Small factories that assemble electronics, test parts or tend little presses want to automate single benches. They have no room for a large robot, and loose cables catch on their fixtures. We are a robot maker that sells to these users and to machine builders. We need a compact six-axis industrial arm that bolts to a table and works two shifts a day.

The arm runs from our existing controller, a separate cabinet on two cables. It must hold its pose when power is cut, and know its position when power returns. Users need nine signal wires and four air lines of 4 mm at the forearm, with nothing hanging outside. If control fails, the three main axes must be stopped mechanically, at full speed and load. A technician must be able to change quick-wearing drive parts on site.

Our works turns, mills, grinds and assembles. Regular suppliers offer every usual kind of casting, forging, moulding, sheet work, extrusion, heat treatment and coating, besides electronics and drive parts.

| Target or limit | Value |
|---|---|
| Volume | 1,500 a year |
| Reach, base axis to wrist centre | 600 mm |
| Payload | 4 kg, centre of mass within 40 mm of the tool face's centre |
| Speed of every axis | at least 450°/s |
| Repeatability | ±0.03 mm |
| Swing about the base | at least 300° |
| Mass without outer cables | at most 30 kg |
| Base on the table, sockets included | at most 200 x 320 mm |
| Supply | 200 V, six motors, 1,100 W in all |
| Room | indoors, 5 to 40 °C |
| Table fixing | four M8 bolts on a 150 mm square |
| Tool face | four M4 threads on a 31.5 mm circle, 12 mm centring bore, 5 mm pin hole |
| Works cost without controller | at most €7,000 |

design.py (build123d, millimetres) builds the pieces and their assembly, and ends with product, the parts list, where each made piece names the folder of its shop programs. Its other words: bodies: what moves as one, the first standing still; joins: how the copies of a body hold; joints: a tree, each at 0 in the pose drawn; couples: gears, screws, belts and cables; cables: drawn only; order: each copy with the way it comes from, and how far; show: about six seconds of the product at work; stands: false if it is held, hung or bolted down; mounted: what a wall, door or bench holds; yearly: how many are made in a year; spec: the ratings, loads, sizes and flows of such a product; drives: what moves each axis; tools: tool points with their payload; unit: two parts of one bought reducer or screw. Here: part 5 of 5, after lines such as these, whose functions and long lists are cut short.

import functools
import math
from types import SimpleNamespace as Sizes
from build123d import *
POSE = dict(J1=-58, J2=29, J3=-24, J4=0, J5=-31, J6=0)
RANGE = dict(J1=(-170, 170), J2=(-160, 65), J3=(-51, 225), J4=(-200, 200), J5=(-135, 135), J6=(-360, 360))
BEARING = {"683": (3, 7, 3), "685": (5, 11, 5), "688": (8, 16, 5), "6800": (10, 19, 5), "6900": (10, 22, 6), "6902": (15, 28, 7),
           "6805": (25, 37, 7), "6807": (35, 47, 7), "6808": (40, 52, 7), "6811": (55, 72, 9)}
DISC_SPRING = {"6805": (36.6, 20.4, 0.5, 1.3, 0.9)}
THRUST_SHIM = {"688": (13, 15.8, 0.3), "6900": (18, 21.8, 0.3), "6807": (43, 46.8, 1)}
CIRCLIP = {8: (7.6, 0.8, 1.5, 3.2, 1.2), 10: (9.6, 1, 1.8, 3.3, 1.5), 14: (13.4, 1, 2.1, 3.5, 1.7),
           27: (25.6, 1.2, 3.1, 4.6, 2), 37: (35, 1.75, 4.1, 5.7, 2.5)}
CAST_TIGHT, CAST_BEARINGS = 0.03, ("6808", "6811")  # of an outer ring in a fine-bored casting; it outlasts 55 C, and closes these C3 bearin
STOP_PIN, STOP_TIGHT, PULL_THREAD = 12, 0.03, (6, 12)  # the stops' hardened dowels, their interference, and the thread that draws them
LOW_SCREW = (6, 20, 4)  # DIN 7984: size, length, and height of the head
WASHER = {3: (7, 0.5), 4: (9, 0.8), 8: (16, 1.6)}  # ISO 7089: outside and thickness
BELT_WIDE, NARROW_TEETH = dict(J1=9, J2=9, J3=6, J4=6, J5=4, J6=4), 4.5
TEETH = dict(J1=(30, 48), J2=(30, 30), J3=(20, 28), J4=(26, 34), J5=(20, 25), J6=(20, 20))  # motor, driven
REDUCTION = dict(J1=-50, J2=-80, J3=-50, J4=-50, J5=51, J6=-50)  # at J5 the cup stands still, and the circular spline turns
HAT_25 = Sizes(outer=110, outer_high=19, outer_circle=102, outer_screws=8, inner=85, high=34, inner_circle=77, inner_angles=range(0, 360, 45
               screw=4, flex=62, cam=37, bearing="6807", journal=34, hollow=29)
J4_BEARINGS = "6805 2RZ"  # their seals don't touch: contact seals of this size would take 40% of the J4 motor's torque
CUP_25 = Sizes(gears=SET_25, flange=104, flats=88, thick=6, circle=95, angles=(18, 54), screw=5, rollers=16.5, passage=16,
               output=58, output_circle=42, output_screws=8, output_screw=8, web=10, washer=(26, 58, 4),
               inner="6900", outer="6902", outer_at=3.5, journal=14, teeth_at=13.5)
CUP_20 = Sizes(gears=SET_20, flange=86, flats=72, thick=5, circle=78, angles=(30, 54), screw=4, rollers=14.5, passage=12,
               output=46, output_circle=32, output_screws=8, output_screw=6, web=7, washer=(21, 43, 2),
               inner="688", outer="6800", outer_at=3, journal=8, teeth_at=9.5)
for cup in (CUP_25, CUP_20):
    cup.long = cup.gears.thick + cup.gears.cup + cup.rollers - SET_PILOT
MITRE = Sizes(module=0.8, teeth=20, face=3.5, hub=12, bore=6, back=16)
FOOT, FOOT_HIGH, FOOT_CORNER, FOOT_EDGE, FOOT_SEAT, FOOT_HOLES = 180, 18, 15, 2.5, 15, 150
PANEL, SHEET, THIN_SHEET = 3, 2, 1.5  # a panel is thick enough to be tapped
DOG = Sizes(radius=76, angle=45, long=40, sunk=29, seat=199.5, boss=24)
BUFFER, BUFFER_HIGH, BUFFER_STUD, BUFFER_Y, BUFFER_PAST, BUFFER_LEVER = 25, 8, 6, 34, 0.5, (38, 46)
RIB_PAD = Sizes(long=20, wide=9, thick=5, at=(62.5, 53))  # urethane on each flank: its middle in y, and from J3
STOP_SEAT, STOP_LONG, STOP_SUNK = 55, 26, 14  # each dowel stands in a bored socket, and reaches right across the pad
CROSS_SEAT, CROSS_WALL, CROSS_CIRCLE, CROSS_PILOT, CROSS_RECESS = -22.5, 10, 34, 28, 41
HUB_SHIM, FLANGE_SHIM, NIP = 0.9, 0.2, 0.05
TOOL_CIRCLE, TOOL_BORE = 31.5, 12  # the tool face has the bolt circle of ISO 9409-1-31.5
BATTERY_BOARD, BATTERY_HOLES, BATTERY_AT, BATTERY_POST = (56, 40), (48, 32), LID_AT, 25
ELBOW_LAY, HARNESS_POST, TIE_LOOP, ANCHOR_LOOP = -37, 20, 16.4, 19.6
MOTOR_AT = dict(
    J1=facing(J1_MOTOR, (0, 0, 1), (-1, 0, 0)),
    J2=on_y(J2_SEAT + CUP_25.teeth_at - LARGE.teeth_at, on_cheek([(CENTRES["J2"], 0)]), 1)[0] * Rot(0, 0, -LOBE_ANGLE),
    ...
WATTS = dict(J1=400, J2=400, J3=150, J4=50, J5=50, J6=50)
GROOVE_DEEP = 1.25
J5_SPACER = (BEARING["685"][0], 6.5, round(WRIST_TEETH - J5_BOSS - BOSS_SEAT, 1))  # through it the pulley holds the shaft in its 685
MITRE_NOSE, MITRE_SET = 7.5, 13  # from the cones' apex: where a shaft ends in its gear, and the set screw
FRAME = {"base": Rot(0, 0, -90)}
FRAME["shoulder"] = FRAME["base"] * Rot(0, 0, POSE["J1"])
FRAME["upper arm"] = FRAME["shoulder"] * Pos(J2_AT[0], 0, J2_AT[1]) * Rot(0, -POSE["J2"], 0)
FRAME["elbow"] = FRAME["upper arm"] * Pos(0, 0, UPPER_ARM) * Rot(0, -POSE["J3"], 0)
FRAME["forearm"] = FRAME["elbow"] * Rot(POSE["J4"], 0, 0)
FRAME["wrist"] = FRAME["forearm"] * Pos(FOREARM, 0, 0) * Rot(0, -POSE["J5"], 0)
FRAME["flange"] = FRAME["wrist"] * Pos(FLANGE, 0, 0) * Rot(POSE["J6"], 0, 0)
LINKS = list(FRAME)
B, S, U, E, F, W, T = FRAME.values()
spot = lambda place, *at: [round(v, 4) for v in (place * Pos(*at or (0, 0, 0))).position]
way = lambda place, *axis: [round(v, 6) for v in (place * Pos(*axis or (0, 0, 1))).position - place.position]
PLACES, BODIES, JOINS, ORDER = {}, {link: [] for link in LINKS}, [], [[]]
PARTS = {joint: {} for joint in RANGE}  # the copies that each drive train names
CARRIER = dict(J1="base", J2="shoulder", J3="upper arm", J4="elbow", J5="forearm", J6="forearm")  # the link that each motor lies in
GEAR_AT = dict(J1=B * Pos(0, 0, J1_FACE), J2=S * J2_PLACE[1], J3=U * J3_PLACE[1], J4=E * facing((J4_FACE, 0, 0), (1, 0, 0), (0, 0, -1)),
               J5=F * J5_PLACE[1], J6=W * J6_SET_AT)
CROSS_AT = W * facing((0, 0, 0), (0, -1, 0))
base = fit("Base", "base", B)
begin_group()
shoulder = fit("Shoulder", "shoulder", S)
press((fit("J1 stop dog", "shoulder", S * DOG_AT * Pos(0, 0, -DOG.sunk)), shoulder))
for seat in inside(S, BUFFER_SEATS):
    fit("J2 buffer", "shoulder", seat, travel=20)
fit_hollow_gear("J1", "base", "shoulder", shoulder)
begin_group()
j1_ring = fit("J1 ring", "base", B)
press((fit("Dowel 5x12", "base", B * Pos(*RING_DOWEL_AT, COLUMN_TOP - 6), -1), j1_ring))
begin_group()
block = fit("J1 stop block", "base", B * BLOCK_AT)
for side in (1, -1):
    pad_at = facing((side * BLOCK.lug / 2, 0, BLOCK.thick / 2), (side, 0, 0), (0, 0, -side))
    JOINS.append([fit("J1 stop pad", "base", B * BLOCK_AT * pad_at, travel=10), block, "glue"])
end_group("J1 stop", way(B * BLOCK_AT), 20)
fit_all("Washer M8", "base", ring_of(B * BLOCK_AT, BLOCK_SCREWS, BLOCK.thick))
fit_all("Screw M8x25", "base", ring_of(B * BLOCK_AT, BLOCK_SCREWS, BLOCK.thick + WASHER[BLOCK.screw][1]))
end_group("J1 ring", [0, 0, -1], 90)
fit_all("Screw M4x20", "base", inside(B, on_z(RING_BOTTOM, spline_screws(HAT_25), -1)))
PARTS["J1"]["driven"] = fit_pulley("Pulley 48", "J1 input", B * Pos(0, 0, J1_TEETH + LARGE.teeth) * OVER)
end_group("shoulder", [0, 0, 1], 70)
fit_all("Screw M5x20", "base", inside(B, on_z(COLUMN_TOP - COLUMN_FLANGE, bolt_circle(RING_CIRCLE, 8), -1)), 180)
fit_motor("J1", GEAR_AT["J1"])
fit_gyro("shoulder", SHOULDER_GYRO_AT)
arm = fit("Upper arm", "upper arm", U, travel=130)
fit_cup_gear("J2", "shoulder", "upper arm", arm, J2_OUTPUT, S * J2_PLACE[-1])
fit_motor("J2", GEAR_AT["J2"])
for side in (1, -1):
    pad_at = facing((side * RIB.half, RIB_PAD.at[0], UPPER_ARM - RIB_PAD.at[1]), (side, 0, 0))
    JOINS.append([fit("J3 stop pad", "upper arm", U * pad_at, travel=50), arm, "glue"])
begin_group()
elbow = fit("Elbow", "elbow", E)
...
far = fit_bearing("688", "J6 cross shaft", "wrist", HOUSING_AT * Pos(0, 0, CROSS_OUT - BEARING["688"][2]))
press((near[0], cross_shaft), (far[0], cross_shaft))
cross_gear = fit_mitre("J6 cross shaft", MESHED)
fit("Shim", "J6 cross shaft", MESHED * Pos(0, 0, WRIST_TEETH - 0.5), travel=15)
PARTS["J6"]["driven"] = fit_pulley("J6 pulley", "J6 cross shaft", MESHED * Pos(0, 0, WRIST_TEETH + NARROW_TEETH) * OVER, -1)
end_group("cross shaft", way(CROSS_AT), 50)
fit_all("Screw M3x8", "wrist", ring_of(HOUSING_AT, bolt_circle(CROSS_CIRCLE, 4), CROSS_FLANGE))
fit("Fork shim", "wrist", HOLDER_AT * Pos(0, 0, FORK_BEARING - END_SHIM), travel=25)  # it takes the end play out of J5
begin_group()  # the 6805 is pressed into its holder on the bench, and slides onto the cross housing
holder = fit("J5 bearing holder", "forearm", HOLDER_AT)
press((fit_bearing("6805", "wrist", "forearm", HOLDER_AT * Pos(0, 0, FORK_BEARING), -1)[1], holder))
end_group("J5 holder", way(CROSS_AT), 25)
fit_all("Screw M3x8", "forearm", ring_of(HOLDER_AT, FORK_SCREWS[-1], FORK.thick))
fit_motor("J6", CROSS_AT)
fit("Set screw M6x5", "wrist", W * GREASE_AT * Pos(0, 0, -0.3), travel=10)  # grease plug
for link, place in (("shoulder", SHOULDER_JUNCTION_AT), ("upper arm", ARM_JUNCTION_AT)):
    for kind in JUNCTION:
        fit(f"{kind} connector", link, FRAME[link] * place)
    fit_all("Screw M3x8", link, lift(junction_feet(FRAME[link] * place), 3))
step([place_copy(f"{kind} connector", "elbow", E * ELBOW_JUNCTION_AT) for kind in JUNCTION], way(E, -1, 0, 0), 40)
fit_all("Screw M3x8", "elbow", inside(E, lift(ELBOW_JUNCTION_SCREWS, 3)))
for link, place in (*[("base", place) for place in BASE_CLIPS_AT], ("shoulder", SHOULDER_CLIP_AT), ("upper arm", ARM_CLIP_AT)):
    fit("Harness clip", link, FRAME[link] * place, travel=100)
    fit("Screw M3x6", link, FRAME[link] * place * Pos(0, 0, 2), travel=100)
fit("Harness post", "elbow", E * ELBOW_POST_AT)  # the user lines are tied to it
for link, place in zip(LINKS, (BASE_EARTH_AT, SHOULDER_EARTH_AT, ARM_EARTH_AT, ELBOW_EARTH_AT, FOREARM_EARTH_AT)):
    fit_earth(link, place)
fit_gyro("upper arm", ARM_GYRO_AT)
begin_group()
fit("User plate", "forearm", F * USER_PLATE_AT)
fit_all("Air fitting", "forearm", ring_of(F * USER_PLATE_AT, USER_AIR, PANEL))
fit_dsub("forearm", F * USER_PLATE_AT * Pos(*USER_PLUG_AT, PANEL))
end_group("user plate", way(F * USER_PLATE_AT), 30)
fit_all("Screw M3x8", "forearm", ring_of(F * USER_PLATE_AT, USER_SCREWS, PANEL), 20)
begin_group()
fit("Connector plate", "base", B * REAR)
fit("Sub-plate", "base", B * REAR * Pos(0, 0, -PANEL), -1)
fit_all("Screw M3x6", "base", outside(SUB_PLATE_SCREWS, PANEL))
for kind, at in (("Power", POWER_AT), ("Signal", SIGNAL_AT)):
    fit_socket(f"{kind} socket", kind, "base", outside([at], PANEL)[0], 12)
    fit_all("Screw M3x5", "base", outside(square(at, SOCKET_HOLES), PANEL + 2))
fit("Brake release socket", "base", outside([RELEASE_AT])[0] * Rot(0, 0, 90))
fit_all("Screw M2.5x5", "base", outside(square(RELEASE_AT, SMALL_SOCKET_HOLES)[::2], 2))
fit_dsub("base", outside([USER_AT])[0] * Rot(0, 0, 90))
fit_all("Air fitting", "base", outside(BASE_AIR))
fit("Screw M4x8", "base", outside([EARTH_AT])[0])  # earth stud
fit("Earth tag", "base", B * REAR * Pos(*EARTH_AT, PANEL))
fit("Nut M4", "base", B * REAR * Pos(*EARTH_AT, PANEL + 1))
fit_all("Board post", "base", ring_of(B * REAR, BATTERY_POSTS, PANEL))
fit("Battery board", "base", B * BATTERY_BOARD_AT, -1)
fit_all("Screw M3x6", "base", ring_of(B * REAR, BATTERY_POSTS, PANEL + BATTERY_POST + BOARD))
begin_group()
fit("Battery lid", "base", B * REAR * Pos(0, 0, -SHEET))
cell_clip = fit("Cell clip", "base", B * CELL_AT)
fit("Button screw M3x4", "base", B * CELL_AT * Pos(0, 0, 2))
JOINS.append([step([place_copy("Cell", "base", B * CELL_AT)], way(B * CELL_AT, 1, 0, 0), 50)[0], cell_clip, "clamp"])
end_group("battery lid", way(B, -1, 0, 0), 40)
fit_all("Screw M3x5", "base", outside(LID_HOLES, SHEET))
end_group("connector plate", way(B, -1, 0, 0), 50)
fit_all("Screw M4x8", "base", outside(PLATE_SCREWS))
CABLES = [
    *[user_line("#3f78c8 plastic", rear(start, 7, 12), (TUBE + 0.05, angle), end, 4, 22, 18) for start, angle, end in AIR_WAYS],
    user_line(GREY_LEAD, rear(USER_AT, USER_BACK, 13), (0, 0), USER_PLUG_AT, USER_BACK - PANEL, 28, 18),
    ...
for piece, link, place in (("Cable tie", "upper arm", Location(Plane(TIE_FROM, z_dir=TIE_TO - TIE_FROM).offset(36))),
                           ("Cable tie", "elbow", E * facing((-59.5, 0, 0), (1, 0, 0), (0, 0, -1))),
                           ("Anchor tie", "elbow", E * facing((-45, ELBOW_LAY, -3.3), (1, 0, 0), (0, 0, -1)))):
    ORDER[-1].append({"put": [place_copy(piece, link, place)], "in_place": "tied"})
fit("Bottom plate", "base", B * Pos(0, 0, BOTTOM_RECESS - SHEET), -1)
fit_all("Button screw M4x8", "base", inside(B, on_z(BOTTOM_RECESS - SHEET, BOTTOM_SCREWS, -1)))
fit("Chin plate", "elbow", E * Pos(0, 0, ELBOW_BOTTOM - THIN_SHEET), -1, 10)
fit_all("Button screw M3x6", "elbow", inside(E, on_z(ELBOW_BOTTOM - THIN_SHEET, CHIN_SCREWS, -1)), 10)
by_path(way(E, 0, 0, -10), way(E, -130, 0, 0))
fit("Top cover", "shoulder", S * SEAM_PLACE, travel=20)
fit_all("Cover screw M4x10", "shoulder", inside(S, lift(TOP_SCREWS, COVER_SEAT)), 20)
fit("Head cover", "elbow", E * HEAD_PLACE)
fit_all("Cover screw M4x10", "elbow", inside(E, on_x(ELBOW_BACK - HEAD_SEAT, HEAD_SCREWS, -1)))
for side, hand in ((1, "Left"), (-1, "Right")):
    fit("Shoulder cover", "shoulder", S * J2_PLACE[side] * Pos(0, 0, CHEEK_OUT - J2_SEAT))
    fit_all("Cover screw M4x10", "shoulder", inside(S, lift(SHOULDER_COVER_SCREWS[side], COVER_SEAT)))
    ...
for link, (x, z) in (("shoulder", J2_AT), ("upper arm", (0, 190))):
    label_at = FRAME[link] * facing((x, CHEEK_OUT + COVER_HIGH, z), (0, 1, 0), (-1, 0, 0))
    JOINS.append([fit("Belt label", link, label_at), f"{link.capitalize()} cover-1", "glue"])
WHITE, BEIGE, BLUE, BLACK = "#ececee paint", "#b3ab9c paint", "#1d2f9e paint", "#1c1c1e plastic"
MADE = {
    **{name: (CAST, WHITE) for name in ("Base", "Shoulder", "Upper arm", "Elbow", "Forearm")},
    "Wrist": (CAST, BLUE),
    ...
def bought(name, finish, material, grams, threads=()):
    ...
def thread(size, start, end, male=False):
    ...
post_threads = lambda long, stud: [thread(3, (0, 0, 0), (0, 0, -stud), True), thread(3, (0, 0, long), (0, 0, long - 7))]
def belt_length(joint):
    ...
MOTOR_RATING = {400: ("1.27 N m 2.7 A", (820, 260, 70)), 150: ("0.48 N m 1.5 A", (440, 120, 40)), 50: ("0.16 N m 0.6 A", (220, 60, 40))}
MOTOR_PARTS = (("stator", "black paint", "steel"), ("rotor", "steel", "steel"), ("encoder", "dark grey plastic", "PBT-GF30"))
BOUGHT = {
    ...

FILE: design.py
    **{f"Motor {watts} W {part}": bought(f"AC servo motor 200 V {watts} W {rating}, 6000 rpm, with keyed shaft and absolute encoder", finish, material, grams)
       for watts, (rating, masses) in MOTOR_RATING.items()
       for (part, finish, material), grams in zip(MOTOR_PARTS, masses)},
    **{f"{size} brake{part}": bought(f"spring-applied brake 24 V {rating}", finish, "steel", grams)
       for size, rating, masses in (("Large", "7 W 1.3 N m", (260, 30)), ("Small", "5 W 0.5 N m", (85, 10)))
       for (part, finish), grams in zip((("", "zinc steel"), (" disc", "blackened steel")), masses)},
    **{f"{joint} belt": bought(f"toothed belt {belt_length(joint)}-3GT-{BELT_WIDE[joint]}", "black rubber",
                               "rubber CR", round(belt_length(joint) * BELT_WIDE[joint] / 400)) for joint in TEETH},
    "Mitre gear": bought("mitre gear module 0.8, 20 teeth, bore 6, hardened", "blackened steel", "steel", 9,
                         [thread(3, (MITRE.hub / 2, 0, MITRE_SET), (MITRE.bore / 2, 0, MITRE_SET))]),
    "Shim": bought("shim ring 8 x 10 x 0.5", "steel", "steel", 0.1),
    **{f"{name} shim": bought(f"shim ring {size}", "steel", "steel", grams)
       for name, size, grams in (("Pinion", "5 x 7 x 0.3", 0.04), ("Fork", "25 x 28 x 0.3", 0.3),
                                 ("Hub", f"40 x 43.5 x {HUB_SHIM}, from a set in steps of 0.01", 1.6),
                                 ("Flange", f"40 x 43.5 x {FLANGE_SHIM}, from a set in steps of 0.02", 0.4))},
    **{f"{joint} shim": bought("shim ring {} x {} x {}, from a set in steps of 0.02".format(*THRUST_SHIM[bearing]), "steel", "steel", grams)
       for joint, bearing, grams in (("J1", HAT_25.bearing, 2.1), ("J2", CUP_25.inner, 0.3), ("J3", CUP_20.inner, 0.15))},
    "Low screw M6x20": bought("low-head socket cap screw DIN 7984 M6 x 20, class 10.9", "steel", "steel", 5.5,
                              [thread(LOW_SCREW[0], (0, 0, 0), (0, 0, -LOW_SCREW[1]), True)]),
    "Washer M8": {"bought": "ISO7089 M8", "finish": "steel"},
    **{f"Cover screw M{size}x{long}": bought(f"socket cap screw M{size} x {long} with a captive washer and a nylon locking patch", "steel", "steel", grams,
                                             [thread(size, (0, 0, 0), (0, 0, WASHER[size][1] - long), True)])
       for size, long, grams in ((3, 8, 0.9), (4, 10, 2))},
    "Spiral ring": bought("spiral retaining ring for a 52 bore, 1 thick", "steel", "steel", 4),
    **{f"Disc spring {name}": bought(f"disc spring for ball bearings {outside} x {hole} x {thick}, {free} high when free", "blackened steel", "steel",
                                     round((outside ** 2 - hole ** 2) * thick / 162, 1))
       for name, (outside, hole, thick, free, _) in DISC_SPRING.items()},
    **{f"Circlip {shaft}": {**bought(f"circlip to DIN 471, {shaft} x {thick}", "blackened steel", "spring steel",
                                     round((groove + lug) * back * thick / 48, 1)), "flexible": True}
       for shaft, (groove, thick, back, lug, _) in CIRCLIP.items()},
    "J5 spacer ring": bought("bearing spacer ring {} x {} x {}".format(*J5_SPACER), "steel", "steel", 0.2),
    "J2 key": bought("square-ended parallel key JIS B 1301, 5 x 5 x 8", "steel", "steel", 1.6),
    "J3 key": bought("square-ended parallel key JIS B 1301, 3 x 3 x 6", "steel", "steel", 0.4),

    **{name: {"bought": f"ISO2338 {name.split()[-1]}", "finish": "steel"} for name in PLACES if name.startswith("Dowel")},
    "J1 stop pad": bought("urethane pad 12 x 10 x 2, 95 Shore A", "dark grey plastic", "TPU", 0.3),
    "J3 stop pad": bought(f"urethane pad {RIB_PAD.long} x {RIB_PAD.wide} x {RIB_PAD.thick}, 95 Shore A", "light grey plastic", "TPU", 1),
    **{name: bought(f"hardened dowel pin with an M6 pulling thread, ISO 8735, {STOP_PIN} x {long}", "steel", "steel", grams)
       for name, long, grams in (("J1 stop dog", DOG.long, 33), ("J3 stop core", STOP_LONG, 21))},
    "J2 buffer": bought(f"urethane buffer {BUFFER} x {BUFFER_HIGH}, 95 Shore A, with an M6 stud", "light grey plastic", "TPU", 10,
                        [thread(6, (0, 0, 0), (0, 0, -BUFFER_STUD), True)]),
    **{name: bought("LED indicator 24 V 15 mA, orange lens on a brass M8 body", finish, material, grams, threads)
       for name, finish, material, grams, threads in (("Lamp", "blackened steel", "brass", 5, [thread(8, (0, 0, 0), (0, 0, -11), True)]),
                                                      ("Lamp lens", "#f04a10 plastic", "PC", 1, ()))},
    "Lamp nut": bought("panel nut M8, 10 across flats", "nickel", "brass", 1, [thread(8, (0, 0, 0), (0, 0, 2.5))]),
    "Air fitting": bought("push-in fitting M5 for 4 mm tube, with a barb behind", "nickel", "brass", 3, [thread(5, (0, 0, 0), (0, 0, -3), True)]),
    **{name: bought("D-sub socket, 9 poles, 30 V 1 A, with a keyed miniature plug that latches onto its back", finish, material, grams)
       for name, finish, material, grams in (("User plug", "blackened steel", "steel", 8), ("User back plug", "#e8e2cf plastic", "PA6 V0", 1))},
    "Jack post": bought("D-sub jack post, 4-40 female, M3 male", "nickel", "brass", 1, [thread(3, (0, 0, 0), (0, 0, -PANEL - 1), True)]),
    "Cell": bought("lithium cell ER14505, 3.6 V, on a lead with a two-pole plug", "#5a3d8c plastic", "steel", 19),
    "Cell clip": bought("nylon snap clip for an AA cell", BLACK, "PA6", 1),
    "Belt label": bought("self-adhesive warning label 50 x 25, printed: arm falls when belt is removed, prop it first", "#f2c200 plastic", "PC", 0.3),
    **{f"{kind} {part}": bought(f"round {kind.lower()} socket, {rating}, with a keyed plug that latches onto its back", BLACK, "PBT-GF30 V0", grams)
       for kind, rating in (("Power", "28 poles, 250 V 13 A"), ("Signal", "37 poles, 30 V 2 A")) for part, grams in (("socket", 30), ("back plug", 12))},
    # A shorting plug sits in this socket while no release box does; it is left out
    "Brake release socket": bought("round socket with shorting plug, 8 poles, 30 V 3 A", BLACK, "PBT-GF30 V0", 10),
    "Power connector": bought("keyed connector pair with strain reliefs, 6 x 4 poles at 4.2 mm, 600 V 9 A", "#e8e2cf plastic", "PA6 V0", 18),
    "Signal connector": bought("keyed shielded connector pair with strain reliefs, 3 x 7 poles at 2 mm, 30 V 2 A", BLACK, "PBT-GF30 V0", 6),
    "Harness grip": {**bought("split rubber cable bush for a 17.5 bore", "black rubber", "rubber NBR", 1), "flexible": True},
    "Harness clip": bought("nylon P-clip 12", BLACK, "PA6", 1),
    "Earth tag": bought("ring terminal M4", "tin", "copper", 0.6),
    "Nut M4": {"bought": "ISO4032 M4", "finish": "steel"},
    **{name: {**bought(f"cable tie {long} x 3.6", BLACK, "PA6", 0.4), "flexible": True} for name, long in (("Cable tie", 100), ("Anchor tie", 140))},
    **{name: bought(f"hexagon spacer M3 x {long}, male and female", "brass", "brass", long / 5, post_threads(long, stud))
       for name, long, stud in (("Board post", BATTERY_POST, PANEL), ("Harness post", HARNESS_POST, 6))},
    "Wrist O-ring": {"bought": f"ORING {CROSS_PILOT - 2 * GROOVE_DEEP}x1.5"},
    **{f"Bearing {J4_BEARINGS} {race}": bought("ball bearing 6805-2RZ with non-contact seals, {} x {} x {}".format(*BEARING["6805"]), "steel", "steel", grams)
       for race, grams in (("inner", 8), ("outer", 14))},
    **{f"Bearing {name} {race}": {"bought": f"BEARING {name}"} if hole <= 25 else
       bought(f"sealed ball bearing {name}-2RS{' C3' * (name in CAST_BEARINGS)}, {hole} x {outer} x {wide}", "steel", "steel",
              round((outer ** 2 - hole ** 2) * wide * share))
       for name, (hole, outer, wide) in BEARING.items() for race, share in (("inner", 0.0015), ("outer", 0.003))},
    **{name: {"bought": f"{standard} {name.split()[-1]}", "finish": "steel"} for name in PLACES
       for start, standard in (("Screw", "ISO4762"), ("Button screw", "ISO7380"), ("Set screw", "ISO4026")) if name.startswith(start)},
    "Set screw M8x8": {"bought": "ISO4026 M8x8", "finish": "blackened steel"},
}

AXIS_AT = dict(J1=S, J2=U * Rot(90, 0, 0), J3=E * Rot(90, 0, 0), J4=F * Rot(0, 90, 0), J5=W * Rot(90, 0, 0), J6=T * Rot(0, 90, 0))
# N m rated and peak, degrees a second. Torque is the motor's, times belt and reducer, times 0.7 to 0.8, and at most the reducer's rating.
# J2's speed is what its gear allows in grease, at 5,600 rpm.
RATINGS = dict(J1=(51, 127, 450), J2=(80, 178, 420), J3=(27, 73, 514), J4=(7, 21, 553), J5=(7, 21, 553), J6=(5.5, 16, 720))
hinge = lambda name, on, moves, place, side=1: {"name": name, "type": "hinge", "on": on, "moves": moves, "at": spot(place),
                                                "axis": way(place, 0, 0, side)}
same_way = lambda joint, place: 1 if Vector(way(place)).dot(Vector(way(AXIS_AT[joint]))) > 0 else -1

product = {
    "name": "Compact six-axis industrial arm",
    "yearly": 1500,
    "pieces": {**{name: {"folder": name.lower().replace(" ", "_").replace("-", "_"), "material": material, "finish": finish}
                  for name, (material, finish) in MADE.items()}, **BOUGHT},
    "bodies": BODIES,
    "joins": JOINS,
    # The ranges are the controller's. J1, J2 and J3 have padded stops just past them; the wrist axes have no stops.
    "joints": [
        *[{**hinge(joint, on, moves, AXIS_AT[joint]), "range": [end - POSE[joint] for end in RANGE[joint]]}
          for joint, on, moves in zip(RANGE, LINKS, LINKS[1:])],
        *[hinge(f"{joint} input", on, f"{joint} input", GEAR_AT[joint], same_way(joint, GEAR_AT[joint])) for joint, on in zip(RANGE, LINKS)],
        hinge("J6 cross shaft", "wrist", "J6 cross shaft", CROSS_AT),
        *[hinge(f"{joint} motor", link, f"{joint} motor", FRAME[link] * MOTOR_AT[joint]) for joint, link in CARRIER.items()],
    ],
    "couples": [
        *[{"follows": f"{joint} input", "drive": joint, "ratio": REDUCTION[joint], "between": [parts["generator"], parts["output"]],
           "unit": True} for joint, parts in PARTS.items()],
        {"follows": "J6 cross shaft", "drive": "J6 input", "ratio": -1, "between": [cross_gear, pinion]},
        *[{"follows": f"{joint} motor", "drive": "J6 cross shaft" if joint == "J6" else f"{joint} input",
           "between": [parts["driver"], parts["driven"]], "belt": parts["belt"]}
          for joint, parts in PARTS.items()],
    ],
    "drives": [{"joint": joint, "by": [PARTS[joint]["stator"], PARTS[joint]["rotor"]], "rated": rated, "peak": peak,
                "speed": speed, "brake": True, **({"with": "J5"} if joint == "J6" else {})}
               for joint, (rated, peak, speed) in RATINGS.items()],
    # The 4 kg may lie up to 47 mm beyond the flange (4.4 N m at J5); here they act at its face
    "tools": [{"on": tool_flange, "at": spot(T), "payload_kg": 4}],
    # The controller stands in a cabinet of its own, and its two cables plug into the base. Rails, all from there:
    #   200 V three-phase from six servo drivers, by the power socket: J1 and J2 2.7 A (8.1 A peak, 0.5 mm2), J3 1.5 A (4.5 A peak, 0.3 mm2),
    #     J4 to J6 0.6 A (1.8 A peak, 0.14 mm2), in ETFE wire. Each driver trips on overload and short circuit; the mains fuse is the controller's.
    #     Earth runs with the phases to each motor, and to a tag in each link that holds a motor.
    #     The motors shed their heat through their plates into the castings.
    #   24 V 2 A by the power socket: six brake outputs (J1, J2 0.3 A, the others 0.21 A), by the motor leads and the yellow brake leads,
    #     and the lamp (15 mA, red lead), which is lit while the motors have power. The brake release socket feeds the same lines by hand.
    #   5 V 1 A by the signal socket: six absolute encoders (80 mA each, serial inputs) and two gyro boards (40 mA each), by the grey leads.
    #   3.6 V from the cell on the battery lid, by the battery board, keeps the encoders' turn counts while the 5 V is off; a diode and 100 ohms guard it.
    #     The board has a second cell socket with a diode of its own, so that the new cell is plugged in before the old one comes out.
    #   J1 hangs on the sockets; the two trunks feed J2 at the shoulder's connectors, J3 at the upper arm's, and J4 to J6 at the elbow's.
    #     The fullest pair is the shoulder's: 15 phases, earth, 5 brakes, the lamp and their return in the power connector (23 of 24 poles),
    #     and 10 encoder wires, 4 gyro wires, 5 V, ground, backup and shield in the signal connector (18 of 21).
    #   The stop button at the controller opens two contactors ahead of the drivers and drops the 24 V, so that all six brakes close.
    #   The user's nine wires (30 V 1 A) and four air tubes (6 bar) run from the connector plate to the user plate.
    "cables": CABLES,
    # The trunks' crimp contacts are pushed into their housings after threading.
    # The belts of J1 and J4 ring the harness. For J1 it is unplugged behind the connector plate and taken out of its clips; for J4 the
    # forearm's lines are unplugged there and drawn back through the sleeve. The other belts come off under their covers.
    "order": ORDER[0],
    "show": [
        {"move": {"J1": 20, "J2": -75, "J3": 20, "J5": -10}, "seconds": 1.1},
        {"move": {"J2": -30, "J3": 15, "J5": -45, "J6": 90}, "seconds": 0.7},
        {"move": {"J1": 175, "J2": -35, "J3": 30, "J4": 90, "J5": -20, "J6": 270}, "seconds": 1.5},
        {"move": {"J2": -80, "J3": 55, "J4": 0, "J5": -39, "J6": 0}, "seconds": 1.1},
        {"move": {"J1": 90, "J2": -20, "J3": 70, "J4": -90, "J5": 90, "J6": -120}, "seconds": 1},
        {"move": {joint: 0 for joint in RANGE}, "seconds": 1.1},
    ],
    "stands": False,
    "mounted": [base],
    "spec": {"grams": 27000, "volts": 200, "watts": sum(WATTS.values()),
             "mates": [[base, f"holes {FOOT_HOLES}"], [tool_flange, f"PCD {TOOL_CIRCLE}"]]},
}
